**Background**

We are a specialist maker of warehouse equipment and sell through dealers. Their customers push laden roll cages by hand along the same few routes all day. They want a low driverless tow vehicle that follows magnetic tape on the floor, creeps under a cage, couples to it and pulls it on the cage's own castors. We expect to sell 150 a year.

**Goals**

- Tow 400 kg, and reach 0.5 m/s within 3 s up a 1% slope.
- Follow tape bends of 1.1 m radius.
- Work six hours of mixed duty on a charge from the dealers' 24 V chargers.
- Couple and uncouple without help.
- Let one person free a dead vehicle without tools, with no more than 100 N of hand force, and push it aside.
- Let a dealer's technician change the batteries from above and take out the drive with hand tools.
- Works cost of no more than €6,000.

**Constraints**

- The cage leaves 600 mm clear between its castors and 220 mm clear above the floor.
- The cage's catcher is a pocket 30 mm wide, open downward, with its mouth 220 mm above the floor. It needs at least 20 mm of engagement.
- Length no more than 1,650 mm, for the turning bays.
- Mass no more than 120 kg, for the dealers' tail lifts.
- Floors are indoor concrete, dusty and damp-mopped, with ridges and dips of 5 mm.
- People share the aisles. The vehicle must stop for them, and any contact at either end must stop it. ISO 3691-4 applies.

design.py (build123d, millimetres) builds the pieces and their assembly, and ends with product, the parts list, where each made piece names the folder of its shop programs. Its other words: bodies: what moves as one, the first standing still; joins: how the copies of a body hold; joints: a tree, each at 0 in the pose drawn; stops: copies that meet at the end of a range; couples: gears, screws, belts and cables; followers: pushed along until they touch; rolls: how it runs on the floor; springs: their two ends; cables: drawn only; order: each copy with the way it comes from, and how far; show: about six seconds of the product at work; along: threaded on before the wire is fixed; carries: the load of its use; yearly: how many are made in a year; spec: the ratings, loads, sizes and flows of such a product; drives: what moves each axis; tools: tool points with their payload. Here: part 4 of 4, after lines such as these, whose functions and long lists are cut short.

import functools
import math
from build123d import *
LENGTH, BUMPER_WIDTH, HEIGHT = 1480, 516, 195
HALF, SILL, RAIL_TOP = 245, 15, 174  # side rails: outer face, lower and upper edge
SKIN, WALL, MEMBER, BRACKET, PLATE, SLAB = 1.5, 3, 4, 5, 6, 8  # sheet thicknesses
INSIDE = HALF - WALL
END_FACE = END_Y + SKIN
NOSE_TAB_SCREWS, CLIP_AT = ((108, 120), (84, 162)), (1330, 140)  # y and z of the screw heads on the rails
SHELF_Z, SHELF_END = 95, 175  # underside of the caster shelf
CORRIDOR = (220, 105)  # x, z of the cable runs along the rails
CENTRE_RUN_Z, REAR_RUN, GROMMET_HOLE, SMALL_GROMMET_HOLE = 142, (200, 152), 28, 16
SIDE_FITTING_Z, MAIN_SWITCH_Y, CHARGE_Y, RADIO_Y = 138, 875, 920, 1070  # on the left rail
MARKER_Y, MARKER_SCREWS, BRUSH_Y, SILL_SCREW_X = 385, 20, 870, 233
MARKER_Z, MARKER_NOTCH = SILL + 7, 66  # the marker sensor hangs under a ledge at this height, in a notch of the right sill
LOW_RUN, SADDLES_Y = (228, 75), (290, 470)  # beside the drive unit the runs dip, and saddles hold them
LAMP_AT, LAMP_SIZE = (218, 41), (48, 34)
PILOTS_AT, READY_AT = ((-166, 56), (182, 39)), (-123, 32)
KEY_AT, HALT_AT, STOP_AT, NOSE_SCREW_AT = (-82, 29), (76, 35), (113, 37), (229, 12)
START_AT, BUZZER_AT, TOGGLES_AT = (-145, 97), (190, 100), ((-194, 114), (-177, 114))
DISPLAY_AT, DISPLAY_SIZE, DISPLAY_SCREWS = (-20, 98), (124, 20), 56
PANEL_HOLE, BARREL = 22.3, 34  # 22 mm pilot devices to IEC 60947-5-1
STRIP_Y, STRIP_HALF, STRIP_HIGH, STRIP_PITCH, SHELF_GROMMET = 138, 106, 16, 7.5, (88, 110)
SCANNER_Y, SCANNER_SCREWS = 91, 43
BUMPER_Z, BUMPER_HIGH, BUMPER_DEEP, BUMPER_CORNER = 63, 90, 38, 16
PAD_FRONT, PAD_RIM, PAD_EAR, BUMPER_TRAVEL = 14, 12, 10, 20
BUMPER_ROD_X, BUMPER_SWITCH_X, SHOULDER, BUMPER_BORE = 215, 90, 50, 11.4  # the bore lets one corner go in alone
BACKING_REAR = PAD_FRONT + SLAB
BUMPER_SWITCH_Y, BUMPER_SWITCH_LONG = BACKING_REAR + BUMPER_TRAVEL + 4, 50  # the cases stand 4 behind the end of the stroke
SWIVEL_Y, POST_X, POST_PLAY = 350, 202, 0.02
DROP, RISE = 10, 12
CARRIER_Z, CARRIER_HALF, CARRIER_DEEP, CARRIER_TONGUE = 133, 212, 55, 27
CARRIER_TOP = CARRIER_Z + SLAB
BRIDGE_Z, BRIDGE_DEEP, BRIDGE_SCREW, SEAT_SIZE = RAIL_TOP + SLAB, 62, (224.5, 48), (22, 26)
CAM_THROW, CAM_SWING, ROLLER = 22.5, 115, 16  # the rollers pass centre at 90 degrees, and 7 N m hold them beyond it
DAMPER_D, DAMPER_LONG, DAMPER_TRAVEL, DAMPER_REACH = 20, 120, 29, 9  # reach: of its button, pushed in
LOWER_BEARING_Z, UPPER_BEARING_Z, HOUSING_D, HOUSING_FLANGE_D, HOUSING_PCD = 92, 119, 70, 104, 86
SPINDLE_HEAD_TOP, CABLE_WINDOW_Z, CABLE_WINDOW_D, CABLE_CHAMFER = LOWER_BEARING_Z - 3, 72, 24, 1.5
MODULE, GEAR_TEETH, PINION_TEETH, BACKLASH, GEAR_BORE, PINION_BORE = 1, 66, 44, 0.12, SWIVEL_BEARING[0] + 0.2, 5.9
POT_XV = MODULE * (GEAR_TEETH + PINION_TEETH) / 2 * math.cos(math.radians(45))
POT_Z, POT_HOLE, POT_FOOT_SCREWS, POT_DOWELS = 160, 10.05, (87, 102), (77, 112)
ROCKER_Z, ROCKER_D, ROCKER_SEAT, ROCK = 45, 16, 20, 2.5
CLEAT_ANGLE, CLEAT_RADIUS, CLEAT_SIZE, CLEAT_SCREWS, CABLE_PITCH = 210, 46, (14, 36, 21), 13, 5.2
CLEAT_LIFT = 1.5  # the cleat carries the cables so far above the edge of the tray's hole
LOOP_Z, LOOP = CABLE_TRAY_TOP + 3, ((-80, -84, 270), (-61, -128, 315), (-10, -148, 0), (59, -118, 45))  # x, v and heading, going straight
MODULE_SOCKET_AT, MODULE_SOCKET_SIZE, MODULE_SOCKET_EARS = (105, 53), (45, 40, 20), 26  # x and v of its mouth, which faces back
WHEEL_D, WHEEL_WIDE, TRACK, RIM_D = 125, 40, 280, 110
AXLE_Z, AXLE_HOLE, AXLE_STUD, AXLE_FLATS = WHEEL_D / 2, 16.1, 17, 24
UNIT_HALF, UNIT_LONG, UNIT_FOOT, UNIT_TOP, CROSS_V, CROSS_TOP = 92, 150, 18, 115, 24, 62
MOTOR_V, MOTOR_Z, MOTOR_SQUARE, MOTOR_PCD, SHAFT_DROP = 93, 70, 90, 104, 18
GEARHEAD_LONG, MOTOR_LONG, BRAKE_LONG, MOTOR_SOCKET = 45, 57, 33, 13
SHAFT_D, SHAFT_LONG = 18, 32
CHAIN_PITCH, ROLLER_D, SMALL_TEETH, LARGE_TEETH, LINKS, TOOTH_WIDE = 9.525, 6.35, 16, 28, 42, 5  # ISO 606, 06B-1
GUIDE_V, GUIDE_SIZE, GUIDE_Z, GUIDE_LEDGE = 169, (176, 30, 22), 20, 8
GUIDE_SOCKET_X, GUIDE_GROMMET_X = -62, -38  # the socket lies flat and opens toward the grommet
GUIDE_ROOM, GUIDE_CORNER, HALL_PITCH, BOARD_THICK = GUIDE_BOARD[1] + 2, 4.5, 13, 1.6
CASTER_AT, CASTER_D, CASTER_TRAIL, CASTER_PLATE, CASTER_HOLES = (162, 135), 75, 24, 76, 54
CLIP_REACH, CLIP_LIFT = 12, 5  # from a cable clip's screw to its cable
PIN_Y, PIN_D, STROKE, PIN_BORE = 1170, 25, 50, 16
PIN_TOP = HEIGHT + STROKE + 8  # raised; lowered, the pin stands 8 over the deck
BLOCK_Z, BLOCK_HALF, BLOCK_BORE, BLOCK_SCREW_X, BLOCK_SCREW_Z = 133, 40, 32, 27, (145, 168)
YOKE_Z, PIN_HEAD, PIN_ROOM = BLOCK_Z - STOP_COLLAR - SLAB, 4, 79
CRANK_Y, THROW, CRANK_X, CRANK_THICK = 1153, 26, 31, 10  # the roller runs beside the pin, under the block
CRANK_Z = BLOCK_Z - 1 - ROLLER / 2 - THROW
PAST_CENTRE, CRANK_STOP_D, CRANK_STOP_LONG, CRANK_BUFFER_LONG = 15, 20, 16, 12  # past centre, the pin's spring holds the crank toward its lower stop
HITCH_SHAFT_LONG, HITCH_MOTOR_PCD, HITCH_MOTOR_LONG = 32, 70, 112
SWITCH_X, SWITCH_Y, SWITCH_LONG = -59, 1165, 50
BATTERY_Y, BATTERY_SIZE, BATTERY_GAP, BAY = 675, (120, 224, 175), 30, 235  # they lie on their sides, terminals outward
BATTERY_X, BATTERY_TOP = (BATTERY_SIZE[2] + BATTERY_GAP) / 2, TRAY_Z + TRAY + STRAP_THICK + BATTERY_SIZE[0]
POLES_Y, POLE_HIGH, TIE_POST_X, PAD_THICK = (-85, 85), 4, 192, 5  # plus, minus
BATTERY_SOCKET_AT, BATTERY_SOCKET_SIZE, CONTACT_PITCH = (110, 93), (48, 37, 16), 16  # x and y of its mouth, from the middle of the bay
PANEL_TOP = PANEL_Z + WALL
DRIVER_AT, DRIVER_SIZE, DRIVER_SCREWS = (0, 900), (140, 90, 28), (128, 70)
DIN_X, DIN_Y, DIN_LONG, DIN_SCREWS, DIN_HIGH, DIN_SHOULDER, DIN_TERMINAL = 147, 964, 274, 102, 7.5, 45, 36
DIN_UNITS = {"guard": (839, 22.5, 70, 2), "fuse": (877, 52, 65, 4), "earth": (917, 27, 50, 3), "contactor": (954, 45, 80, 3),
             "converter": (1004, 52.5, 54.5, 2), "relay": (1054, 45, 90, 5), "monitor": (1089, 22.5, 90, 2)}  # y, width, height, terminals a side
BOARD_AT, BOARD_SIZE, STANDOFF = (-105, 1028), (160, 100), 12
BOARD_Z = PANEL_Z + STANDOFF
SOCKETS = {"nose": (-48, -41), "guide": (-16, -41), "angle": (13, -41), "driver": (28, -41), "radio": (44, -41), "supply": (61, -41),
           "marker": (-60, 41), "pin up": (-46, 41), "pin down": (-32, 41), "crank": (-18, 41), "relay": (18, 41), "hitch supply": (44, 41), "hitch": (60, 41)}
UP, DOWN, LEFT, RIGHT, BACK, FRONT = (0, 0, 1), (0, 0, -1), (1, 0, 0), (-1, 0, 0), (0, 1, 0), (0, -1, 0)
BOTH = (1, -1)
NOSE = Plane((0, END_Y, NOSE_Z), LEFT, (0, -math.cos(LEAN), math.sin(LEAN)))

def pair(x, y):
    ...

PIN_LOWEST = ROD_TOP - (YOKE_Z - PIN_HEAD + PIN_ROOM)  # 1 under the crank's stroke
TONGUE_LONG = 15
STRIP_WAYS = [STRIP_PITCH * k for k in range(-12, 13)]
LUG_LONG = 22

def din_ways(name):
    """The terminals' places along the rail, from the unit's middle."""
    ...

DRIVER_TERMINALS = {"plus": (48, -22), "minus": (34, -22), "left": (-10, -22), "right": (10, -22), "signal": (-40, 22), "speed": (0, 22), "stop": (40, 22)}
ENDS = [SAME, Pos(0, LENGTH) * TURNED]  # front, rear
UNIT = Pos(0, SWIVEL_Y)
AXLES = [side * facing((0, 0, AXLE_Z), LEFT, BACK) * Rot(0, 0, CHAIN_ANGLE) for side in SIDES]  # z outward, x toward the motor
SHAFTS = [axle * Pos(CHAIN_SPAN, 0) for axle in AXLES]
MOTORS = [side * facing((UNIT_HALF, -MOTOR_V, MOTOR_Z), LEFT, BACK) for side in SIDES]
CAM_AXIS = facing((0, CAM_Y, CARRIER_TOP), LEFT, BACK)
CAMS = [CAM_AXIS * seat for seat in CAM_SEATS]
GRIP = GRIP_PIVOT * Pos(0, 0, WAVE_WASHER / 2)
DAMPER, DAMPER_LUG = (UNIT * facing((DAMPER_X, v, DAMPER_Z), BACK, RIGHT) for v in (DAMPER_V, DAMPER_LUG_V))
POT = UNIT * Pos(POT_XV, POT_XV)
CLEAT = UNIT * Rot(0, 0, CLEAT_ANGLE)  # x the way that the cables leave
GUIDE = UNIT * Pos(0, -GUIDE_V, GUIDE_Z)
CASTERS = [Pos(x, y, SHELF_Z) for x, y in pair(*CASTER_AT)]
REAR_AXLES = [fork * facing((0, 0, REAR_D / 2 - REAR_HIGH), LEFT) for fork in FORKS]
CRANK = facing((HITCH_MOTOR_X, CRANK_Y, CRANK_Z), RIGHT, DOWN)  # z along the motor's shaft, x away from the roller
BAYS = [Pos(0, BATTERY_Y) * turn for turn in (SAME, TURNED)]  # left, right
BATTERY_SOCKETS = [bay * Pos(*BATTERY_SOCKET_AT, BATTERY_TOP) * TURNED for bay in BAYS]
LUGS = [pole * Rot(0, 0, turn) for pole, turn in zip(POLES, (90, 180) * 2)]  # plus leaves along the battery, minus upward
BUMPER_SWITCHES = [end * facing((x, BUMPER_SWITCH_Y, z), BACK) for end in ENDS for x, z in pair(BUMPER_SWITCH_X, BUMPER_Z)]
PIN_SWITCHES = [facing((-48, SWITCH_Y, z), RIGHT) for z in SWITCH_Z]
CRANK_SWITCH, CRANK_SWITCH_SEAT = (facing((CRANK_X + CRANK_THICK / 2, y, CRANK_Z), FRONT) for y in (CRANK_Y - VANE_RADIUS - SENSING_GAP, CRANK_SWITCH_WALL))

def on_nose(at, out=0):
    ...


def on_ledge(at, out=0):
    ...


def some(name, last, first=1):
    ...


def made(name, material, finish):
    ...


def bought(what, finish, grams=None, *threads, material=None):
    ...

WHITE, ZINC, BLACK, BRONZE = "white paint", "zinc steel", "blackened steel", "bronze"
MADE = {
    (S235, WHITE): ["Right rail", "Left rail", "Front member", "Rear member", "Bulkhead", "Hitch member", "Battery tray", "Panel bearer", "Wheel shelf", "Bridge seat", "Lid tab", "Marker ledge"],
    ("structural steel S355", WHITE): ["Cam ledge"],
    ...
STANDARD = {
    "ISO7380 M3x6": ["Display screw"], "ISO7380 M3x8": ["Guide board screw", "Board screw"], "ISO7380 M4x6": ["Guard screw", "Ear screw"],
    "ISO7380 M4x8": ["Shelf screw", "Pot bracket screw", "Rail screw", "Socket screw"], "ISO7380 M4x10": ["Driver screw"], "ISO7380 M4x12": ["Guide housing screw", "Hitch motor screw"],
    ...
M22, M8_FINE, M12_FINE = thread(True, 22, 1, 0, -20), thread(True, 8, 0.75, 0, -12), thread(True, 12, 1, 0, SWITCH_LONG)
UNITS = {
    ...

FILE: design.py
    "Fuse holder": bought("four-way rail fuse holder with blade fuses 30 A, 15 A, 5 A and 5 A", "light grey plastic", 150), "Return terminal": bought("rail distribution terminal 80 A", "blue plastic", 80),
    "Contactor": bought("DC contactor 24 V coil, 40 A, with mirror contact", "dark grey plastic", 450), "Converter": bought("DC-DC converter 18-36 V to 24 V 2.5 A, rail mounted", "grey plastic", 230),
    "Safety relay": bought("configurable safety relay 24 V, four two-channel inputs, each with monitored manual or delayed automatic reset, four safety contacts 6 A in two groups", "yellow plastic", 320),
    "Speed monitor": bought("safe speed and direction monitor 24 V for two motors' Hall signals, four limits chosen by two inputs, two safety contacts", "yellow plastic", 160),
    "Battery guard": bought("low-voltage disconnect 24 V 10 A, off after 30 s under 21.6 V, on at 25 V, rail mounted", "grey plastic", 110),
    "Main switch": bought("rotary main switch 22 mm, run - off - charge, 24 V 32 A", "red plastic", 70, M22), "Charge socket": bought("keyed charge socket 22 mm with cap, 24 V 15 A, and a pilot contact that its plug opens", "black plastic", 45, M22),
    "Radio": bought("wireless LAN serial unit 24 V 2 W, panel mounted", "light grey plastic", 70, M22),
    "Guide grommet": bought("split rubber grommet 4 x 16 x 3", "black rubber", 2, material="rubber"),
    "Grommet": bought("rubber grommet 22 x 28 x 4", "black rubber", 4, material="rubber"), "Cable clip": bought("cable clip 6 mm, nylon", "black plastic", 2, material="PA6"),
    "Seam seal": bought("self-adhesive closed-cell EPDM foam tape 12 x 5, 472 long", "black rubber", 4, material="foam"),
    "Cable saddle": bought("self-adhesive cable saddle 30 x 22, nylon", "black plastic", 4, material="PA6"),
}
PIECES = dict(made(name, *stuff) for stuff, names in MADE.items() for name in names) | {name: {"bought": what} for what, names in STANDARD.items() for name in names} | UNITS
for name in ("Lid screw", "Nose screw", "Ear screw", "Display screw"):
    PIECES[name]["finish"] = ZINC

SIDE_NAMES = (("left", 1, 1), ("right", 2, -1))  # name, copy number, way along x


def of_side(name, k, each):
    return some(name, each * k, each * (k - 1) + 1)


# The rocker pin floats in its holes, and the chains run; each is listed with what carries it
BODIES = {
    "frame": ["Right rail-1"],
    "carrier": ["Carrier-1", *some("Post bush", 2), *some("Ball bushing", 4), *some("Bushing spacer", 2), *some("Post bush screw", 8), *some("Cam block", 2), *some("Cam block screw", 4),
                *some("Buffer", 2), *some("Buffer screw", 2), "Bearing housing-1", *some("Housing screw", 4), *some("Swivel bearing outer", 2),
                "Pot bracket-1", *some("Pot bracket screw", 2), *some("Pot dowel", 2), "Potentiometer-1", "Pot nut-1", "Damper lug-1", "Damper-1", *some("Damper nut", 2),
                "Cable tray-1", *some("Tray spacer", 4), *some("Tray screw", 4), "Module socket-1", "Module plug-1", *some("Socket screw", 2), *some("Socket nut", 2)],
    "release lever": ["Cam shaft-1", "Release lever-1", "Grip pin-1", "Grip washer-1", *[c for name in ("Release cam", "Cam pin", "Cam roller", "Cam roller nut") for c in some(name, 3)]],
    "release grip": ["Grip bar-1", "Lever grip-1"],
    "damper rod": ["Damper rod-1"],
    "spindle": ["Spindle-1", *some("Swivel bearing inner", 2), "Lower spindle spacer-1", "Spindle key-1", "Stop arm-1", "Swivel gear-1", "Spindle locknut-1", *some("Rocker bush", 2),
                "Cable cleat-1", *some("Cleat screw", 2)],
    "pot pinion": ["Pot shaft-1", "Pot pinion-1"],
    "drive unit": [*[c for name in ("Unit side", "Unit cross plate", "Unit tie", "Drive axle", "Axle nut", "Hub spacer", "End cap", "End screw", "Gearhead", "Drive motor", "Drive brake", "Chain", "Chain pan", "Chain hood", "Chain guard",
                                    "Guide board screw", "Guide housing screw", "Guide bracket screw") for c in some(name, 2)],
                   "Unit floor-1", "Rocker pin-1", "E-clip-1", *some("Hub bearing inner", 4), *some("Motor screw", 8), *some("Guard screw", 4), "Guide housing-1", "Guide board-1", "Guide bracket-1", "Guide grommet-1"],
    "hitch crank": ["Hitch motor shaft-1", "Crank-1", "Crank key-1", "Crank screw-1", "Crank roller-1", "Roller nut-1"],
    "hitch pin": ["Hitch pin-1", "Yoke-1"],
}
for side, k, _ in SIDE_NAMES:
    BODIES[f"{side} wheel"] = [f"Hub-{k}", f"Plate wheel-{k}", f"Drive rim-{k}", f"Drive tyre-{k}", *of_side("Hub bearing outer", k, 2), *of_side("Plate wheel screw", k, 5), *of_side("Wheel screw", k, 5)]
    BODIES[f"{side} sprocket"] = [f"Gearhead shaft-{k}", f"Sprocket-{k}", f"Sprocket key-{k}", f"Sprocket screw-{k}"]
    BODIES[f"{side} caster"] = [f"Caster fork-{k}"]
    BODIES[f"{side} caster wheel"] = [f"Caster wheel-{k}"]
    BODIES[f"{side} rear wheel"] = [f"Rear wheel-{k}"]
END_NAMES = (("front", 1, 1), ("rear", 2, -1))  # name, copy number, way in along y
for end, k, _ in END_NAMES:
    BODIES[f"{end} bumper"] = [f"Bumper pad-{k}", f"Bumper backing-{k}", *of_side("Bumper rod", k, 2)]
BODIES |= {f"plunger {n}": [f"Switch plunger-{n}"] for n in range(1, 5)}

# MIG fillets throughout
RAILS = ("Left rail-1", "Right rail-1")
JOINS = [[part, rail, "weld"] for rail in RAILS for part in ("Front member-1", "Rear member-1", "Hitch member-1", *some("Bulkhead", 2), *some("Panel bearer", 2))]
JOINS += [["Battery tray-1", bulkhead, "weld"] for bulkhead in some("Bulkhead", 2)] + [[tab, RAILS[k % 2], "weld"] for k, tab in enumerate(some("Lid tab", 10))]
JOINS += [["Bay floor-1", part, "weld"] for part in (*RAILS, "Bulkhead-2", "Hitch member-1")]  # stitched, with seam sealer between the stitches
for _, k, _ in SIDE_NAMES:
    JOINS += [[f"{name}-{k}", RAILS[k - 1], "weld"] for name in ("Wheel shelf", "Cam ledge")] + [[f"Wheel shelf-{k}", member, "weld"] for member in ("Hitch member-1", "Rear member-1")]
    JOINS += [[plate, f"Unit side-{k}", "weld"] for plate in (*some("Unit cross plate", 2), *some("Unit tie", 2), f"Chain pan-{k}", f"Chain hood-{k}")] + [["Unit floor-1", f"Unit cross plate-{k}", "weld"]]
    JOINS += [[seat, RAILS[k - 1], "weld"] for seat in of_side("Bridge seat", k, 2)]
    JOINS += [[f"Rocker bush-{k}", "Spindle-1", "press"], [f"Swivel bearing outer-{k}", "Bearing housing-1", "press"], [f"Pot dowel-{k}", "Carrier-1", "press"], [f"Block dowel-{k}", "Guide block-1", "press"],
              [f"Display nut-{k}", "Nose panel-1", "press"], [f"Drive tyre-{k}", f"Drive rim-{k}", "overmould"], [f"Bumper pad-{k}", f"Bumper backing-{k}", "glue"],
              [f"Battery pad-{k}", f"Bulkhead-{k}", "glue"], [f"Battery socket-{k}", f"Battery-{k}", "glue"], [f"Battery plug-{k}", f"Battery socket-{k}", "press"]]
    JOINS += [[race, f"Hub-{k}", "press"] for race in of_side("Hub bearing outer", k, 2)] + [[bushing, f"Post bush-{k}", "press"] for bushing in of_side("Ball bushing", k, 2)]
    JOINS += [[part, "Nose panel-1", "press"] for part in of_side("Nose nut", k, 2)] + [[saddle, RAILS[k - 1], "glue"] for saddle in of_side("Cable saddle", k, 2)]
    JOINS += [[strap, f"Battery-{k}", "tie"] for strap in of_side("Battery strap", k, 2)]
    JOINS += [[f"Seam seal-{k}", f"Bulkhead-{k}", "glue"], [f"Window lens-{k}", "Sensor window-1", "glue"], [f"Socket nut-{k}", "Cable tray-1", "press"]]
JOINS += [[f"Cam pin-{k}", part, "press"] for k in (1, 2, 3) for part in (f"Release cam-{k}", "Cam shaft-1")]
DIN_COPIES = ["Fuse holder-1", "Return terminal-1", "Contactor-1", "Converter-1", "Safety relay-1", "Speed monitor-1", "Battery guard-1"]
GROMMET_WALLS = ["Bulkhead-1"] * 3 + ["Bulkhead-2"] * 3 + ["Hitch member-1"] * 2 + ["Front member-1"] * 2
JOINS += [["Marker ledge-1", "Right rail-1", "weld"], ["Release lever-1", "Cam shaft-1", "weld"], ["Yoke-1", "Hitch pin-1", "press"], ["Wiper ring-1", "Guide block-1", "press"], ["Pot pinion-1", "Pot shaft-1", "press"],
          ["Sensor window-1", "Nose panel-1", "glue"], ["Battery pad-3", "Clamp bar-1", "glue"], ["E-clip-1", "Rocker pin-1", "snap"], ["Guide grommet-1", "Guide bracket-1", "snap"],
          ["Pin bush-1", "Guide block-1", "press"], ["Pin stop bush-1", "Guide block-1", "press"], ["Lever grip-1", "Grip bar-1", "press"], ["Grip pin-1", "Release lever-1", "press"],
          ["Module plug-1", "Module socket-1", "press"], ["Damper lug-1", "Carrier-1", "weld"]]
JOINS += [[part, "Electrics plate-1", "press"] for part in some("Plate nut", 6) + some("Standoff", 6)] + [[unit, "Mounting rail-1", "snap"] for unit in DIN_COPIES]
JOINS += [[part, wall, "snap"] for part, wall in zip(some("Grommet", 10), GROMMET_WALLS)]
NUT_SHEETS = [*some("Lid tab", 10), *["Marker ledge-1"] * 2, "Right rail-1", "Left rail-1", *["Hitch motor bracket-1"] * 2, *["Switch bracket-1"] * 2]
JOINS += [[part, sheet, "press"] for part, sheet in zip([*some("Lid nut", 10), *some("Sill nut", 3), "Buffer nut-1", *some("Bracket nut", 4)], NUT_SHEETS)]
JOINS += [[boot, bolt, "press"] for boot, bolt in zip(some("Terminal boot", 4), some("Terminal screw", 4))]


def spot(place, *local):
    return [round(v, 3) for v in (place * Pos(*local)).position]


def joint(name, kind, on, at, axis, moves=None, **more):
    return {"name": name, "type": kind, "on": on, "moves": moves or name, "at": list(at), "axis": list(axis), **more}


JOINTS = [
    joint("suspension", "slide", "frame", (0, SWIVEL_Y, CARRIER_Z), UP, "carrier", range=[-DROP, RISE]),  # drops where the floor falls away
    joint("swivel", "hinge", "carrier", (0, SWIVEL_Y, UPPER_BEARING_Z), UP, "spindle", range=[-90, 90]),  # has no motor: the difference of the wheels' speeds turns it
    joint("rocker", "hinge", "spindle", (0, SWIVEL_Y, ROCKER_Z), BACK, "drive unit", range=[-ROCK, ROCK], after={"suspension": RISE * 2 / 3}),
    joint("pot pinion", "hinge", "carrier", spot(POT, 0, 0, POT_Z), UP),
    # The lever's weight keeps it on its lower stop, and the wheel springs hold it past centre on its upper one
    joint("release lever", "hinge", "carrier", spot(CAM_AXIS, 0, 0, 0), RIGHT, range=[0, CAM_SWING], after={"suspension": RISE, "release grip": 90}),
    joint("release grip", "hinge", "release lever", spot(GRIP, 0, 0, 0), DOWN, range=[0, 90], holds_by=["Grip washer-1", "Grip bar-1"]),
    joint("damper rod", "slide", "carrier", spot(DAMPER, 0, 0, 0), BACK, range=[0, DAMPER_TRAVEL]),
    joint("hitch crank", "hinge", "frame", spot(CRANK, 0, 0, 0), RIGHT, range=[-PAST_CENTRE, 180 + PAST_CENTRE]),  # the motor reverses
    joint("hitch pin", "slide", "frame", (0, PIN_Y, BLOCK_Z), UP, range=[PIN_LOWEST, 0]),
]
for side, k, _ in SIDE_NAMES:
    JOINTS += [joint(f"{side} wheel", "hinge", "drive unit", spot(AXLES[k - 1], 0, 0, TRACK / 2), LEFT),
               joint(f"{side} sprocket", "hinge", "drive unit", spot(SHAFTS[k - 1], 0, 0, UNIT_HALF), LEFT),
               joint(f"{side} caster", "hinge", "frame", spot(CASTERS[k - 1], 0, 0, -10), UP),
               joint(f"{side} caster wheel", "hinge", f"{side} caster", spot(CASTERS[k - 1], 0, CASTER_TRAIL, CASTER_D / 2 - SHELF_Z), LEFT),
               joint(f"{side} rear wheel", "hinge", "frame", spot(REAR_AXLES[k - 1], 0, 0, 0), LEFT)]
JOINTS += [joint(f"{end} bumper", "slide", "frame", spot(ENDS[k - 1], 0, END_FACE, BUMPER_Z), (0, way, 0), range=[0, BUMPER_TRAVEL]) for end, k, way in END_NAMES]
JOINTS += [joint(f"plunger {n}", "slide", "frame", spot(place, 0, 0, 0), place.z_axis.direction, range=[0, BUMPER_TRAVEL]) for n, place in enumerate(BUMPER_SWITCHES, 1)]

STOPS = [("suspension", -DROP, "Post bush-1", "End cap-3"), ("suspension", RISE, "Post bush-1", "Guide post-1"), ("swivel", 90, "Stop arm-1", "Buffer-1"), ("swivel", -90, "Stop arm-1", "Buffer-2"),
         ("rocker", ROCK, "Unit floor-1", "Spindle-1"), ("rocker", -ROCK, "Unit floor-1", "Spindle-1"), ("release lever", 0, "Release cam-1", "Carrier-1"), ("release lever", CAM_SWING, "Release lever-1", "Buffer-3"),
         ("hitch pin", 0, "Yoke-1", "Pin stop bush-1"), ("hitch pin", PIN_LOWEST, "Hitch pin-1", "Hitch rod-1"),
         ("hitch crank", -PAST_CENTRE, "Crank-1", "Crank buffer-2"), ("hitch crank", 180 + PAST_CENTRE, "Crank-1", "Crank buffer-1"),
         ("release grip", 0, "Grip bar-1", "Release lever-1"), ("release grip", 90, "Grip bar-1", "Release lever-1")]
for end, k, _ in END_NAMES:
    STOPS += [(f"{end} bumper", 0, f"Bumper rod-{2 * k}", f"Bumper bush-{2 * k}"), (f"{end} bumper", BUMPER_TRAVEL, f"Bumper backing-{k}", f"Bumper bush-{2 * k}")]

SPRINGS = [{"copy": f"Wheel spring-{k}", "from": ["carrier", [s * POST_X, SWIVEL_Y, CARRIER_TOP]], "to": ["frame", [s * POST_X, SWIVEL_Y, BRIDGE_Z]]} for _, k, s in SIDE_NAMES]
SPRINGS += [{"copy": "Pin spring-1", "from": ["frame", [0, PIN_Y, SILL + MEMBER]], "to": ["hitch pin", [0, PIN_Y, YOKE_Z - PIN_HEAD + PIN_ROOM]]}]
SPRINGS += [{"copy": copy, "from": [f"{end} bumper", spot(ENDS[k - 1], x, BACKING_REAR, z)], "to": ["frame", spot(ENDS[k - 1], x, END_FACE, z)]}
            for end, k, _ in END_NAMES for copy, (x, z) in zip(of_side("Bumper spring", k, 2), pair(BUMPER_ROD_X, BUMPER_Z))]


# ---- Order of assembly
def put(copies, way=None, travel=60, **more):
    step = {"put": [copies] if isinstance(copies, str) else list(copies), **more}
    return step | ({"from": list(way), "travel": travel} if way else {})


def led_in(copies, *moves):
    """A way of several straight moves, given from the piece's place outward."""
    return put(copies, path=[list(move) for move in moves])


def group(name, *steps):
    return {"group": name, "steps": list(steps)}


def bearing(name, k):
    return [f"{name} bearing inner-{k}", f"{name} bearing outer-{k}"]


NOSE_OUT, NOSE_IN, NOSE_UP = (list(v) for v in (NOSE.z_dir, -NOSE.z_dir, NOSE.y_dir))
FRAME_STEPS = [
    put("@right rail"), put(["Front member-1", "Rear member-1", "Hitch member-1", *some("Bulkhead", 2), *some("Panel bearer", 2)], LEFT, 500), put(["Battery tray-1", "Wheel shelf-2"], LEFT, 500),
    put("Wheel shelf-1", LEFT, 100), put("@left rail", LEFT), led_in("Cam ledge-1", (-40, 0, 0), (0, 0, 120)), led_in("Cam ledge-2", (40, 0, 0), (0, 0, 120)),
    put("Bay floor-1", DOWN), put(some("Bridge seat", 4), UP), *[put(f"@lid tab {k}", UP) for k in range(1, 11)],
]
UNIT_STEPS = [put("Unit floor-1"), put(some("Unit cross plate", 2), UP), put("Unit side-1", LEFT), put("Unit side-2", RIGHT), put(some("Unit tie", 2), UP, 100),
              put(["Chain pan-1", "Chain hood-1"], LEFT), put(["Chain pan-2", "Chain hood-2"], RIGHT)]
GROUPS = [group("marker ledge", put("Marker ledge-1"), put(some("Sill nut", 2), UP)),
          group("right rail", put("Right rail-1"), led_in("Sill nut-3", (0, 0, 5), (40, 0, 0)), put("@marker ledge", LEFT)), group("left rail", put("Left rail-1"), put("Buffer nut-1", RIGHT))]
GROUPS += [group(f"lid tab {k}", put(f"Lid tab-{k}"), put(f"Lid nut-{k}", DOWN)) for k in range(1, 11)]
MOTOR_STEPS, WHEEL_STEPS, REAR_STEPS, SADDLE_STEPS, BUMPER_STEPS, BATTERY_STEPS = [], [], [], [], [], []
# The tyres are injected round their cores in a mould ("poured"), and each chain is laid on its sprockets and closed by its link ("wound")
for side, k, s in SIDE_NAMES:
    out, inward, radial = (s, 0, 0), (-s, 0, 0), list(AXLES[k - 1].x_axis.direction)
    UNIT_STEPS += [put(f"Drive axle-{k}", out), led_in(f"Axle nut-{k}", (-s * (AXLE_STUD + 2), 0, 0), (0, 0, 100))]
    MOTOR_STEPS += [led_in([f"{name}-{k}" for name in ("Gearhead", "Drive motor", "Drive brake", "Gearhead shaft")], (-s * (SHAFT_LONG + 1), 0, 0), (0, 0, 120)), put(of_side("Motor screw", k, 4), out)]
    GROUPS += [group(f"{side} hub", put(f"Hub-{k}"), put(bearing("Hub", 2 * k - 1), inward), put(f"Hub spacer-{k}", out), put(bearing("Hub", 2 * k), out), put(f"Plate wheel-{k}", inward), put(of_side("Plate wheel screw", k, 5), inward)),
               group(f"{side} drive wheel", put(f"Drive rim-{k}"), put(f"Drive tyre-{k}", in_place="poured")),
               group(f"{side} post bush", put(f"Post bush-{k}"), put(f"Ball bushing-{2 * k - 1}", UP, 90), put(f"Bushing spacer-{k}", UP), put(f"Ball bushing-{2 * k}", UP)),
               group(f"{side} cam", put(f"Release cam-{k}"), put(f"Cam roller-{k}", out), put(f"Cam roller nut-{k}", inward)),
               group(f"{side} battery", put(f"Battery-{k}"), put(of_side("Battery strap", k, 2), in_place="tied"), put(f"Battery socket-{k}", UP),
                     *[put(of_side(name, k, 2), out) for name in ("Cable lug", "Terminal screw", "Terminal boot")])]
    WHEEL_STEPS += [put(f"@{side} hub", out), put(f"End cap-{k}", out), put(f"End screw-{k}", out), put(f"Sprocket key-{k}", out), put(f"Sprocket-{k}", out), put(f"Sprocket screw-{k}", radial),
                    put(f"Chain-{k}", in_place="wound"), put(f"Chain guard-{k}", out), put(of_side("Guard screw", k, 2), out), put(f"@{side} drive wheel", out), put(of_side("Wheel screw", k, 5), out)]
    REAR_STEPS += [put([f"Caster {name}-{k}" for name in ("plate", "fork", "wheel")], DOWN, 110), put(of_side("Caster screw", k, 4), DOWN, 120), put(of_side("Caster nut", k, 4), UP, 70),
                   put([f"Rear fork-{k}", f"Rear wheel-{k}"], DOWN, 130), put(of_side("Fork screw", k, 4), DOWN, 130),
                   led_in(f"Cable clip-{k}", (-s * 40, 0, 0), (0, 0, 80)), put(f"Clip screw-{k}", out), led_in(f"Clip nut-{k}", (-s * 40, 0, 0), (0, 0, 80))]
    SADDLE_STEPS += [led_in(of_side("Cable saddle", k, 2), (-s * 50, 0, 0), (0, 0, 140))]
    BATTERY_STEPS += [put(f"@{side} battery", UP, 180), led_in(f"Battery plug-{k}", (-s * 20, 0, 0), (0, 0, 60))]
for end, k, s in END_NAMES:
    out = (0, -s, 0)
    GROUPS += [group(f"{end} bumper", put(f"Bumper pad-{k}"), put(f"Bumper backing-{k}", (0, s, 0)))]
    BUMPER_STEPS += [put(of_side("Bumper bush", k, 2) + of_side("Bumper stop", k, 2), out), *[put([f"Bumper switch-{n}", f"Switch plunger-{n}"], out) for n in (2 * k - 1, 2 * k)],
                     put(of_side("Bumper spring", k, 2) + of_side("Switch nut", k, 2), out),
                     led_in(of_side("Switch nut", k + 2, 2) + of_side("Bush nut", k, 2), (0, s * 45, 0), (0, 0, -90)), put(f"@{end} bumper", out), led_in(of_side("Bumper rod", k, 2), (0, s * 70, 0), (0, 0, -90))]
GROUPS += [
    group("spindle", put("Spindle-1"), put("Rocker bush-1", BACK), put("Rocker bush-2", FRONT)),
    group("guide sensor", put("Guide housing-1"), put("Guide board-1", UP), put(some("Guide board screw", 2), UP), put("Guide bracket-1", UP), put([*some("Guide housing screw", 2), "Guide grommet-1"], UP)),
    group("carrier plate", put("Carrier-1"), put("Damper lug-1", UP)),
    group("cable tray", put("Cable tray-1"), put(some("Socket nut", 2), DOWN)),
    group("damper cam", put("Release cam-3"), put("Cam roller-3", LEFT), put("Cam roller nut-3", RIGHT)),
    group("carrier", put("Bearing housing-1"), put(bearing("Swivel", 1), DOWN), put("Lower spindle spacer-1", UP), put(bearing("Swivel", 2), UP), put("@carrier plate", UP),
          put(["Damper-1", "Damper rod-1"], FRONT, 80), put("Damper nut-1", FRONT, 110), put("Damper nut-2", BACK),
          put(some("Housing screw", 4) + some("Pot dowel", 2) + some("Cam block", 2) + some("Buffer", 2), UP), put(some("Cam block screw", 4) + some("Buffer screw", 2), UP),
          put("@left post bush", DOWN), put("@right post bush", DOWN)),
    group("angle sensor", put("Pot bracket-1"), put(["Potentiometer-1", "Pot shaft-1"], UP), put("Pot nut-1", DOWN), put("Pot pinion-1", DOWN)),
    group("drive module", *UNIT_STEPS, put("@spindle", UP, 100), put("Rocker pin-1", BACK, 200), put("E-clip-1", UP, 120), *MOTOR_STEPS, *WHEEL_STEPS,
          put("@guide sensor", FRONT), put(some("Guide bracket screw", 2), FRONT), put("@carrier", UP, 80), led_in("Spindle key-1", (4, 0, 0), (0, 0, 40)), put("Stop arm-1", UP), put("Swivel gear-1", UP), put("Spindle locknut-1", UP),
          put("@angle sensor", UP), put([*some("Pot bracket screw", 2), *some("Tray spacer", 4), "Cable cleat-1"], UP), put(some("Cleat screw", 2), UP), put("@cable tray", UP),
          put([*some("Tray screw", 4), "Module socket-1"], UP), put(some("Socket screw", 2) + some("Wheel spring", 2), UP), put(some("Guide post", 2), UP, 120), put("Bridge-1", UP), put(some("Post screw", 2), UP),
          put(some("Post bush screw", 8), DOWN, 130), put(some("End cap", 4, 3), DOWN, 110), put(some("End screw", 4, 3), DOWN, 120)),
    group("grip", put("Grip bar-1"), put("Lever grip-1", BACK, 110)),
    group("cam shaft", put("Cam shaft-1"), put("Release lever-1", LEFT), put("@grip", LEFT), put("Grip washer-1", LEFT), put("Grip pin-1", UP)),
    group("pin", put("Hitch pin-1"), put("Yoke-1", UP, 150)),
    group("pin guide", put("Guide block-1"), put("Pin stop bush-1", DOWN), put("Pin bush-1", UP), put("Wiper ring-1", UP), put("@pin", DOWN, 150)),
    group("crank", put("Crank-1"), put("Crank roller-1", RIGHT), put("Roller nut-1", LEFT)),
    group("hitch drive", put("Hitch motor bracket-1"), put(some("Bracket nut", 2), FRONT, 90), put(["Hitch motor-1", "Hitch motor shaft-1"], LEFT), put(some("Hitch motor screw", 2) + some("Crank stop", 2), RIGHT),
          put(some("Crank buffer", 2), RIGHT), put([*some("Crank stop screw", 2), "Crank key-1"], RIGHT), put("@crank", RIGHT), put("Crank screw-1", DOWN),
          put("Switch nut-13", RIGHT), put("Crank switch-1", FRONT), put("Switch nut-14", FRONT)),
    group("pin switches", put("Switch bracket-1"), put(some("Bracket nut", 4, 3), FRONT), put(some("Pin switch", 2), RIGHT), put(["Switch nut-9", "Switch nut-11"], LEFT), put(["Switch nut-10", "Switch nut-12"], RIGHT)),
    group("electrics", put("Electrics plate-1"), put(some("Plate nut", 6) + some("Standoff", 6), DOWN), put(["Motor driver-1", "Mounting rail-1", "Control board-1"], UP),
          put(some("Driver screw", 4) + some("Rail screw", 2) + some("Board screw", 6), UP), put(DIN_COPIES, UP)),

    group("nose", put("Nose panel-1"), put(some("Nose nut", 2), RIGHT, 20), put(some("Nose nut", 4, 3), LEFT, 20), put(some("Display nut", 2) + some("Mode switch", 2), DOWN, 90),
          put(["Display-1", "Start button-1", "Buzzer-1", *some("Mode switch nut", 2)], UP), put(some("Display screw", 2), UP), put(some("Ring nut", 7, 6), DOWN, 90),
          put(["Lamp base-1", "Lamp lens-1"], NOSE_OUT), put(["Lamp base-2", "Lamp lens-2"], NOSE_OUT), put(["Sensor window-1", "Key switch-1", "Halt button-1", "Stop button-1", "Ready lamp-1", *some("Pilot lamp", 2)], NOSE_OUT),
          put(some("Window lens", 2), NOSE_OUT), led_in(some("Pilot nut", 3), [16 * v for v in NOSE_IN], (0, 0, -80)), led_in(some("Ring nut", 5), [BARREL * v for v in NOSE_IN], (0, 0, -80))),
    group("battery clamp", put("Clamp bar-1"), put("Battery pad-3", DOWN)),
    group("battery lid", put("Battery lid-1"), put(some("Finger cup", 2), UP), put(some("Cup nut", 2), DOWN)),
]
ORDER = GROUPS + FRAME_STEPS + [
    led_in(some("Grommet", 3), (0, -20, 0)), led_in(some("Grommet", 6, 4), (0, 20, 0)), put(some("Grommet", 8, 7), FRONT, 100), put(some("Grommet", 10, 9), UP, 100),
    *BUMPER_STEPS, *SADDLE_STEPS, *REAR_STEPS, put(["Obstacle sensor-1", "Terminal strip-1"], UP, 100), put(some("Shelf screw", 4), UP, 100),
    put("@drive module", UP, 210), put(some("Bridge screw", 4), UP, 80), led_in("Module plug-1", (0, 20, 0), (0, 0, 60)),
    *[led_in(f"@{side} cam", (0, 60, 0), (0, 0, 80)) for side in ("left", "right", "damper")], put("Buffer-3", LEFT), put("Buffer screw-3", LEFT),
    put("@cam shaft", LEFT, 480), put(some("Cam pin", 2), UP, 80), put("Cam pin-3", CAMS[2].y_axis.direction, 80),
    put(["Marker sensor-1", "Static brush-1"], DOWN), put(some("Marker screw", 2), DOWN), put("@electrics", UP, 190), put(some("Plate screw", 4), UP, 180),
    put(some("Hitch rod", 2), UP, 190), put(some("Hitch rod screw", 2), DOWN), put("Pin spring-1", UP, 190), put("@pin guide", UP, 110), led_in(some("Block dowel", 2), (0, 50, 0), (0, 0, 60)), led_in(some("Block screw", 4), (0, 50, 0), (0, 0, 60)),
    led_in("@hitch drive", (25, 0, 0), (0, 0, 140)), put("@pin switches", UP, 160), led_in(some("Bracket screw", 4), (0, 50, 0), (0, 0, 120)),
    put(["Main switch-1", "Charge socket-1", "Radio-1"], LEFT), led_in(some("Ring nut", 10, 8), (-50, 0, 0), (0, 0, 80)),
    put("@nose", NOSE_UP, 110), put(some("Ear screw", 2), NOSE_OUT), put(some("Nose screw", 2), LEFT), put(some("Nose screw", 4, 3), RIGHT),
    led_in("Battery pad-1", (0, 20, 0), (0, 0, 150)), led_in("Battery pad-2", (0, -20, 0), (0, 0, 150)), put(some("Tie post", 2), UP, 180), put(some("Tie post screw", 2), DOWN), *BATTERY_STEPS,
    put("@battery clamp", UP), put(some("Clamp screw", 2) + some("Seam seal", 2), UP), put(["Front lid-1", "Rear lid-1"], UP, 80), put("@battery lid", UP), put(some("Lid screw", 10) + some("Deck lock", 2), UP), put(some("Deck lock screw", 2), UP),
]


# ---- Cables
def lead(d, colour, *corners):
    """A cable along corners (x, y, z), or (x, y, z, body) off the frame, each rounded to 3.3 diameters."""
    spots, bodies = [Vector(c[:3]) for c in corners], [c[3] if len(c) > 3 else "frame" for c in corners]
    ways = [(b - a).normalized() for a, b in zip(spots, spots[1:])]
    through = [(bodies[0], spots[0], ways[0])]
    for body, corner, before, after in zip(bodies[1:], spots[1:], ways, ways[1:]):
        reach = max(3.3 * d * math.tan(math.radians(before.get_angle(after)) / 2), d)
        through += [(body, corner - before * reach, before), (body, corner + after * reach, after)]
    through.append((bodies[-1], spots[-1], ways[-1]))
    return {"d": d, "finish": f"{colour} plastic", "through": [[body, [round(v, 2) for v in at], [round(v, 3) for v in way]] for body, at, way in through]}


def onto(end, z):
    """The last two corners of a cable that comes down on end from the height z."""
    return (end[0], end[1], z), end


def arch(d, colour, start, end, z):
    return lead(d, colour, *onto(start, z)[::-1], *onto(end, z))


def round_the_side(d, colour, start, end, z):
    """An arch that passes outside the terminals between its ends."""
    return lead(d, colour, *onto(start, z)[::-1], (start[0] + 18, start[1], z), (end[0] + 18, end[1], z), *onto(end, z))


def terminal(unit, side, way):
    """side 1 is toward the left rail; the ways count from the front."""
    return DIN_X + side * DIN_TERMINAL, DIN_UNITS[unit][0] + din_ways(unit)[way], PANEL_TOP + DIN_HIGH + DIN_SHOULDER - 1


def socket(name, aside=0):
    return BOARD_AT[0] + SOCKETS[name][0] + aside, BOARD_AT[1] + SOCKETS[name][1], BOARD_Z + BOARD_THICK


def driver(name):
    return DRIVER_AT[0] + DRIVER_TERMINALS[name][0], DRIVER_AT[1] + DRIVER_TERMINALS[name][1], PANEL_TOP + DRIVER_SIZE[2]


def under_the_clamp(x, lift=0):
    """Between the batteries, from front to rear."""
    run = CENTRE_RUN_Z + lift
    return [(x, BATTERY_Y - 50, run - 14), (x, BATTERY_Y + 50, run - 14), (x, BATTERY_Y + 95, run)]


def from_the_module(across, lift=0):
    """From the module's plug, in a free bend that takes the suspension's travel, through both bulkheads; across: to the left of the middle cable.
    The bend lies level with the plug, above the tyre at full lock, and comes down to the grommet behind it."""
    (x, v), run = MODULE_SOCKET_AT, CENTRE_RUN_Z + lift
    start, z = SWIVEL_Y + v + MODULE_SOCKET_SIZE[0] - TONGUE_LONG, LOOP_Z + 10 + lift
    behind, down = start + 75 + across, BATTERY_Y - BAY / 2 - 10
    return [(x + across, start, z, "carrier"), (x + across, behind, z), (across, behind, z), (across, down, run), (across, BATTERY_Y - 95, run), *under_the_clamp(across, lift)]


def round_the_swivel(d, colour, across, entry, z, *corners):
    """From the drive unit into the spindle's window, up its bore to the cleat, and in a slack loop of 390 mm to the module's socket.
    It runs along corners, and makes for the window from x = entry at height z."""
    x, y, _ = spot(CLEAT, -3, across, 0)
    rise = [(entry, y, z, "drive unit"), (x, y, z, "spindle"), (x, y, LOOP_Z + 7.7, "spindle"), *[(*spot(CLEAT, r, across, LOOP_Z + CLEAT_LIFT), "spindle") for r in (CLEAT_RADIUS - 13, CLEAT_RADIUS + CLEAT_SIZE[0] / 2)]]
    cable = lead(d, colour, *[(*corner, "drive unit") for corner in corners], *rise)
    for x, v, heading in (*LOOP, (*MODULE_SOCKET_ENTRY, 90)):
        place = UNIT * Pos(x, v, LOOP_Z) * Rot(0, 0, heading)
        cable["through"].append(["carrier", spot(place, 0, across, 0), [round(value, 3) for value in place.x_axis.direction]])
    return cable


def along_the_rail(s):
    """From the terminal strip to the battery bay, dipping under the carrier and the release's ledge."""
    low = (s * LOW_RUN[0], LOW_RUN[1])
    return [(s * (STRIP_HALF - 12), STRIP_Y, TRUNK_Z), (s * 208, STRIP_Y, TRUNK_Z), (s * 208, 188, TRUNK_Z), (s * 208, 228, low[1]),
            (low[0], SADDLES_Y[0] - 20, low[1]), (low[0], SADDLES_Y[1] + 16, low[1]), (s * TRUNK_X, 535, TRUNK_Z)]


TRUNK_X, TRUNK_Z, RUN_Z = CORRIDOR[0] - 4, CORRIDOR[1] + 4, CENTRE_RUN_Z + 6
MODULE_SOCKET_ENTRY = (MODULE_SOCKET_AT[0], MODULE_SOCKET_AT[1] - MODULE_SOCKET_SIZE[0])
WALL_TAIL, STRIP_TOP = HALF - BARREL, SHELF_Z + MEMBER + STRIP_HIGH
CONTACT_Z = BATTERY_TOP + BATTERY_SOCKET_SIZE[2] / 2
# Left plus and minus, right plus and minus
PLUG_ENDS = [spot(place, BATTERY_SOCKET_SIZE[0] - TONGUE_LONG, s * CONTACT_PITCH / 2, BATTERY_SOCKET_SIZE[2] / 2) for place in BATTERY_SOCKETS for s in (-1, 1)]


def from_the_wall(d, colour, y, z, end):
    """From the back of a fitting in the left rail."""
    return lead(d, colour, (WALL_TAIL, y, SIDE_FITTING_Z + z), *onto(end, SIDE_FITTING_Z + z))


# Battery rail, 24 V: two 12 V 40 Ah blocks, each on its own plug and linked in the harness > 30 A fuse > main switch. Neither pole touches the frame.
#   Main switch on run > contactor > motor driver, on 4 mm2: 10 A rated, 20 A peak.
#   Contactor > 5 A fuse > the control board's hitch supply socket > H-bridge, limited to 1.8 A > hitch socket > hitch motor (1 A rated).
#   Main switch on charge > 15 A fuse > charge socket, on 2.5 mm2; the socket is dead on run and off, and everything else on charge.
# Logic rail, 24 V: main switch on run > 5 A fuse > battery guard > converter (2.5 A) > safety relay, speed monitor, contactor coil, brakes and control board: 1.8 A.
#   5 V 0.5 A: regulator on the control board. The guard's output also reaches the supply socket's third pin, where the controller measures the batteries:
#   it warns at 23.4 V and drives to the charger at 22.8 V. At 21.6 V the guard cuts the logic rail, and with it the contactor.
# Drive motors, their Hall sensors and brakes: motor driver, one hybrid cable each (3 x 1 mm2 + 7 x 0.14 mm2) through the module's plug.
# Guide board: the control board's guide socket (5 V, RS-485). Potentiometer: angle socket. Both pass the module's plug. Marker sensor: marker socket.
# Pin switches: pin up and pin down sockets. Crank switch: crank socket; the H-bridge brakes the hitch motor on its signal. Radio and driver: RS-485 sockets.
# Lamps, buzzer, buttons, key, mode switches, display and the obstacle sensor's signals: terminal strip > 16-core trunk > nose socket.
# Safety relay, inputs of two channels each; those of the nose reach it by the 18-core stop cable.
#   Reset by hand: the stop button with the charge socket's pilot contact; the four bumper switches; the speed monitor, which counts the driver's Hall signals.
#   They cut the contactor's coil (in series with the key's second contact), both safe torque off inputs of the driver, and the brakes' supply, so that the brakes close.
#   The start button's second contact resets them, through the contactor's mirror contact; the controller can't.
#   Self-resetting: the obstacle sensor's stop field. It cuts safe torque off and the brakes only, and gives them back when the field has been clear for 2 s.
# Two lines from the relay socket choose the sensor's field (through the stop cable) and the speed monitor's limit together:
#   travel, 1000 wide and 600 long, 0.6 m/s; bend, 1000 x 300, 0.3 m/s; under a cart, 560 x 300, 0.3 m/s; docking, with both lines open, no field and 0.05 m/s.
#   In reverse the limit is always 0.05 m/s. The laden train stops in 370 mm from 0.6 m/s, in 120 from 0.3, and in 11 from 0.05; the bumpers give 18 after they trip.
CABLES = [
    lead(5, "red", PLUG_ENDS[0], (5, PLUG_ENDS[0][1], RUN_Z), (5, 830, RUN_Z), *onto(terminal("fuse", -1, 0), RUN_Z)),
    lead(5, "red", PLUG_ENDS[1], (5, PLUG_ENDS[1][1], CONTACT_Z), *under_the_clamp(5, 7)[1::-1], (5, PLUG_ENDS[2][1], CONTACT_Z), PLUG_ENDS[2]),
    lead(5, "black", PLUG_ENDS[3], (-5, PLUG_ENDS[3][1], CONTACT_Z), *under_the_clamp(-5, 6), (-5, 842, RUN_Z), *onto(terminal("earth", -1, 0), RUN_Z + 8)),
    from_the_wall(5, "red", MAIN_SWITCH_Y - 7, 0, terminal("fuse", 1, 0)),
    lead(5, "red", (WALL_TAIL, MAIN_SWITCH_Y + 4, SIDE_FITTING_Z + 6), (DIN_X + DIN_TERMINAL, MAIN_SWITCH_Y + 4, SIDE_FITTING_Z + 6), *onto(terminal("contactor", 1, 0), SIDE_FITTING_Z + 6)),
    arch(5, "red", terminal("contactor", -1, 0), driver("plus"), 122), arch(5, "black", terminal("earth", -1, 1), driver("minus"), 111),
    from_the_wall(4, "red", MAIN_SWITCH_Y - 2, -7, terminal("fuse", 1, 1)), from_the_wall(4, "red", MAIN_SWITCH_Y + 6, -5, terminal("fuse", 1, 2)),
    lead(4, "red", (WALL_TAIL, CHARGE_Y - 4, SIDE_FITTING_Z - 2), (150, CHARGE_Y - 4, SIDE_FITTING_Z - 2), *onto(terminal("fuse", -1, 1), SIDE_FITTING_Z - 2)),
    from_the_wall(4, "black", CHARGE_Y - 2, -7, terminal("earth", 1, 1)),
    lead(3.5, "yellow", (WALL_TAIL, CHARGE_Y + 5, SIDE_FITTING_Z), (193, CHARGE_Y + 5, SIDE_FITTING_Z), *onto(terminal("relay", 1, 1), SIDE_FITTING_Z)),
    arch(2.5, "red", terminal("fuse", -1, 2), terminal("guard", 1, 0), 114), arch(2, "black", terminal("earth", 1, 0), terminal("guard", -1, 0), 108),
    round_the_side(2.5, "red", terminal("guard", 1, 1), terminal("converter", 1, 0), 90), round_the_side(2.5, "black", terminal("earth", 1, 2), terminal("converter", 1, 1), 96),
    arch(2, "red", terminal("guard", -1, 1), socket("supply", 4), 86),
    arch(4, "yellow", driver("speed"), terminal("monitor", -1, 0), 118), arch(4, "yellow", terminal("monitor", -1, 1), terminal("relay", 1, 4), 134),
    arch(2.5, "red", terminal("contactor", -1, 1), terminal("fuse", 1, 3), 122),
    arch(2.5, "red", terminal("fuse", -1, 3), socket("hitch supply", -2), 92), arch(2.5, "black", terminal("earth", -1, 2), socket("hitch supply", 2), 89),
    arch(3.5, "blue", terminal("converter", -1, 0), socket("supply", -2), 100), arch(2.5, "blue", terminal("converter", -1, 1), terminal("relay", -1, 0), 94),
    arch(4, "yellow", terminal("relay", 1, 0), terminal("contactor", 1, 2), 97), arch(5, "yellow", terminal("relay", -1, 1), driver("stop"), 106),
    arch(4, "yellow", terminal("relay", -1, 2), socket("relay"), 112), arch(4, "grey", driver("signal"), socket("driver"), 80),
    lead(4, "grey", (WALL_TAIL, RADIO_Y - 2.5, SIDE_FITTING_Z), (socket("radio")[0], RADIO_Y - 2.5, SIDE_FITTING_Z), *onto(socket("radio"), SIDE_FITTING_Z)),
    lead(9, "grey", *along_the_rail(-1), (-TRUNK_X, socket("nose")[1], TRUNK_Z), *onto(socket("nose"), TRUNK_Z)),
    lead(8, "yellow", *along_the_rail(1), (TRUNK_X, 990, TRUNK_Z), *onto(terminal("relay", 1, 2), TRUNK_Z + 6)),
    lead(3, "black", (7 - SILL_SCREW_X, MARKER_Y, MARKER_Z - 4.5), (-213, MARKER_Y, MARKER_Z - 4.5), (-213, MARKER_Y, 98), (-210, 520, 98), (-219, 548, 98), (-219, socket("marker")[1], 98), *onto(socket("marker"), 98)),
    round_the_swivel(4, "grey", 0, -62, CABLE_WINDOW_Z + 3, spot(GUIDE, GUIDE_GROMMET_X, 0, GUIDE_SIZE[2] - 3), (GUIDE_GROMMET_X, SWIVEL_Y - GUIDE_V, 79), (-62, SWIVEL_Y - 130, 79)),
    lead(4, "grey", *from_the_module(0), (0, 900, CENTRE_RUN_Z), (socket("guide")[0], 900, CENTRE_RUN_Z), *onto(socket("guide"), CENTRE_RUN_Z)),
    lead(3, "grey", *[(*spot(UNIT, x, v, POT_Z + 8), "carrier") for x, v in ((POT_XV + 11, POT_XV), (64, POT_XV), (64, -6), (90, -6), (90, MODULE_SOCKET_ENTRY[1]))]),
    lead(3, "grey", *from_the_module(0, -6), (0, 835, CENTRE_RUN_Z - 6), (socket("angle")[0], 835, CENTRE_RUN_Z - 6), *onto(socket("angle"), CENTRE_RUN_Z - 6)),
    lead(4, "black", spot(CRANK, 0, 0, -HITCH_MOTOR_LONG), (TRUNK_X, CRANK_Y, CRANK_Z), (TRUNK_X, 1105, 128), (socket("hitch")[0], 1105, 128), *onto(socket("hitch"), 128)),
    lead(3.5, "black", spot(CRANK_SWITCH, 0, 0, SWITCH_LONG), spot(CRANK_SWITCH, 0, 0, SWITCH_LONG + 28), (-100, 1050, CRANK_Z), *onto(socket("crank"), CRANK_Z)),
]
# The guide lead's four wires lie bare of its jacket between the plug and the grommet
for y in (-3, -1, 1, 3):
    CABLES.append(lead(1.2, "white", *[(*spot(GUIDE, *at), "drive unit") for at in ((GUIDE_SOCKET_X + 9, 1.25 * y, 13), (GUIDE_GROMMET_X, 0.4 * y, 13), (GUIDE_GROMMET_X, 0.4 * y, GUIDE_SIZE[2] - 2))]))
for (side, k, s), (x, y, z) in zip(SIDE_NAMES, [spot(place, 0, 0, BUMPER_SWITCH_LONG) for place in BUMPER_SWITCHES[:1:-1]]):
    plug = spot(MOTORS[k - 1], 20, CABLE_WINDOW_Z - 3 - MOTOR_Z, -GEARHEAD_LONG - MOTOR_LONG - BRAKE_LONG - 7)
    CABLES.append(round_the_swivel(6, "orange", s * CABLE_PITCH, plug[0], plug[2], plug))
    CABLES.append(lead(6, "orange", *from_the_module(-s * CABLE_PITCH), (-s * CABLE_PITCH, 830, CENTRE_RUN_Z), *onto(driver(side), CENTRE_RUN_Z)))
    wall, (run, high) = s * (INSIDE - CLIP_LIFT), REAR_RUN
    CABLES.append(lead(4, "yellow", (x, y, z), (x, y - 20, z), (x, y - 20, high), (wall, y - 20, high), (wall, CLIP_AT[0] - 30, high), (s * run, 1225, high), (s * run, 1110, high),
                       (s * DIN_X, 1092, high), *onto(terminal("relay", s, 3), high)))
for place, name in zip(PIN_SWITCHES, ("pin up", "pin down")):
    x, y, z = spot(place, 0, 0, SWITCH_LONG)
    CABLES.append(lead(3.5, "black", (x, y, z), (socket(name)[0], y, z), *onto(socket(name), z)))
# Each battery keeps its own two leads; the long one passes outside the tie post
for bay, place, lugs in zip(BAYS, BATTERY_SOCKETS, (LUGS[:2], LUGS[2:])):
    plus, minus = (spot(place, -BATTERY_SOCKET_SIZE[0], s * CONTACT_PITCH / 2, BATTERY_SOCKET_SIZE[2] / 2) for s in (-1, 1))
    start, out, y = spot(lugs[0], LUG_LONG, 0, 3.5), TIE_POST_X + 14, BATTERY_SOCKET_AT[1] + CONTACT_PITCH / 2
    CABLES.append(lead(5, "red", start, spot(lugs[0], LUG_LONG + 14, 0, 3.5), spot(bay, out, -15, start[2]), spot(bay, out, y, start[2]), spot(bay, out, y, CONTACT_Z), plus))
    CABLES.append(lead(5, "black", *onto(spot(lugs[1], LUG_LONG, 0, 3.5), CONTACT_Z)[::-1], minus))

# The nose's devices have two wires for each contact, to both decks of a way on the terminal strip
KEY_CONTACTS, STOP_CONTACTS, START_CONTACTS = ([(x - s * 5, y) for s in BOTH] for x, y in (KEY_AT, STOP_AT, START_AT))
for at, long, way in (((-LAMP_AT[0], LAMP_AT[1]), BARREL, 2), (PILOTS_AT[0], 16, 5), (READY_AT, 16, 8), (KEY_CONTACTS[0], BARREL, 9), (KEY_CONTACTS[1], BARREL, 10), (HALT_AT, BARREL, 17),
                      (STOP_CONTACTS[0], BARREL, 18), (STOP_CONTACTS[1], BARREL, 19), (PILOTS_AT[1], 16, 20), (LAMP_AT, BARREL, 22)):
    x, y, z = spot(on_nose(at), 0, 0, -long)
    CABLES += [lead(1.6, colour, (x, y, z + s), (x, 120, z + s), *onto((STRIP_WAYS[way], STRIP_Y + 3 * s, STRIP_TOP), z + s)) for s, colour in zip(BOTH, ("white", "blue"))]
for (x, y), long, way in ((TOGGLES_AT[0], 16, 3), (TOGGLES_AT[1], 16, 4), (START_CONTACTS[0], 26, 6), (START_CONTACTS[1], 26, 7), (BUZZER_AT, 26, 21)):
    z = RAIL_TOP - long
    CABLES += [lead(1.6, colour, (x, y + s, z), (x, y + s, z - 14 + s), *onto((STRIP_WAYS[way], STRIP_Y + 3 * s, STRIP_TOP), z - 14 + s)) for s, colour in zip(BOTH, ("white", "blue"))]
x, y, z = spot(on_ledge(DISPLAY_AT), -30, 0, -16)
CABLES.append(lead(3, "grey", (x, y, z), (x, y, z - 14), (x, 124, z - 14), *onto((STRIP_WAYS[11], STRIP_Y, STRIP_TOP), z - 14)))
CABLES.append(lead(5, "black", (STRIP_WAYS[14], SCANNER_Y + 25, 134), *onto((STRIP_WAYS[14], STRIP_Y, STRIP_TOP), 134)))
for place, way in zip(BUMPER_SWITCHES, (24, 0)):
    x, y, z = spot(place, 0, 0, BUMPER_SWITCH_LONG)
    CABLES.append(lead(4, "yellow", (x, y, z), (x, SHELF_GROMMET[1], z), (x, SHELF_GROMMET[1], 130), *onto((STRIP_WAYS[way], STRIP_Y, STRIP_TOP), 130)))

product = {
    "name": "Low-profile cart-towing AGV",
    "yearly": 150,
    "pieces": PIECES,
    "bodies": BODIES,
    "joins": JOINS,
    "joints": JOINTS,
    "stops": [{"joint": name, "at": at, "between": between} for name, at, *between in STOPS],
    "couples": [{"follows": f"{side} sprocket", "drive": f"{side} wheel", "between": [f"Sprocket-{k}", f"Plate wheel-{k}"], "belt": f"Chain-{k}", "ratio": LARGE_TEETH / SMALL_TEETH} for side, k, _ in SIDE_NAMES]
    + [{"follows": "pot pinion", "drive": "swivel", "ratio": -GEAR_TEETH / PINION_TEETH, "between": ["Pot pinion-1", "Swivel gear-1"]}],
    "followers": [{"joint": "hitch pin", "between": ["Yoke-1", "Crank roller-1"], "toward": 1}, {"joint": "damper rod", "between": ["Damper rod-1", "Cam roller-3"], "toward": 1}]
    + [{"joint": f"plunger {n}", "between": [f"Switch plunger-{n}", f"Bumper backing-{(n + 1) // 2}"], "toward": -1} for n in range(1, 5)],
    "springs": SPRINGS,
    # Wheels: 0.32 N m x 20 x 1.75 x 0.85 rated, twice that at the driver's limit, 3000 rpm / 35. Crank: 0.048 N m x 100 x 0.66, 30 rpm.
    "drives": [{"joint": f"{side} wheel", "by": [f"Gearhead-{k}", f"Gearhead shaft-{k}"], "rated": 9.5, "peak": 19, "speed": 514, "brake": True} for side, k, _ in SIDE_NAMES]
    + [{"joint": "hitch crank", "by": ["Hitch motor-1", "Hitch motor shaft-1"], "rated": 3, "peak": 5, "speed": 180}],
    "rolls": {"along": list(FRONT), "wheels": [[f"{side} {wheel}", f"{tread}-{k}"] for side, k, _ in SIDE_NAMES for wheel, tread in (("wheel", "Drive tyre"), ("rear wheel", "Rear wheel"), ("caster wheel", "Caster wheel"))]},
    "tools": [{"on": "Hitch pin-1", "at": [0, PIN_Y, HEIGHT + STROKE / 2], "payload_kg": 0}],
    "carries": [{"on": ["Hitch pin-1"], "newtons": 350, "way": list(BACK)}],  # the tyres' grip; towing 400 kg up 1% at 0.2 m/s2 takes 250 N
    "cables": CABLES,
    "order": ORDER,
    "show": [{"move": {"hitch crank": 180 + PAST_CENTRE}, "seconds": 1.1}, {"move": {"roll": 200}, "seconds": 0.8}, {"move": {"hitch crank": 0}, "seconds": 1.1}, {"move": {"roll": 600}, "seconds": 1.2},
             {"move": {"swivel": 50}, "seconds": 0.7}, {"move": {"swivel": -50}, "seconds": 1}, {"move": {"swivel": 0}, "seconds": 0.6}],
    "spec": {"size": [BUMPER_WIDTH, LENGTH, PIN_TOP], "grams": 106000, "volts": 24, "run_hours": 6,  # the mass is an estimate: 80 kg, and 26 kg of batteries
             "work": [{"drive": "hitch crank", "by": "motor", "out": "hitch pin", "travel": STROKE, "rated": 3000}],
             # A drive's peak torque, the wheels spinning against the swivel's stop, and a hand on the release lever
             "loads": [{"joint": "left wheel", "newton_metres": 19}, {"joint": "swivel", "newton_metres": 47}, {"joint": "release lever", "newtons": 250}]},
}
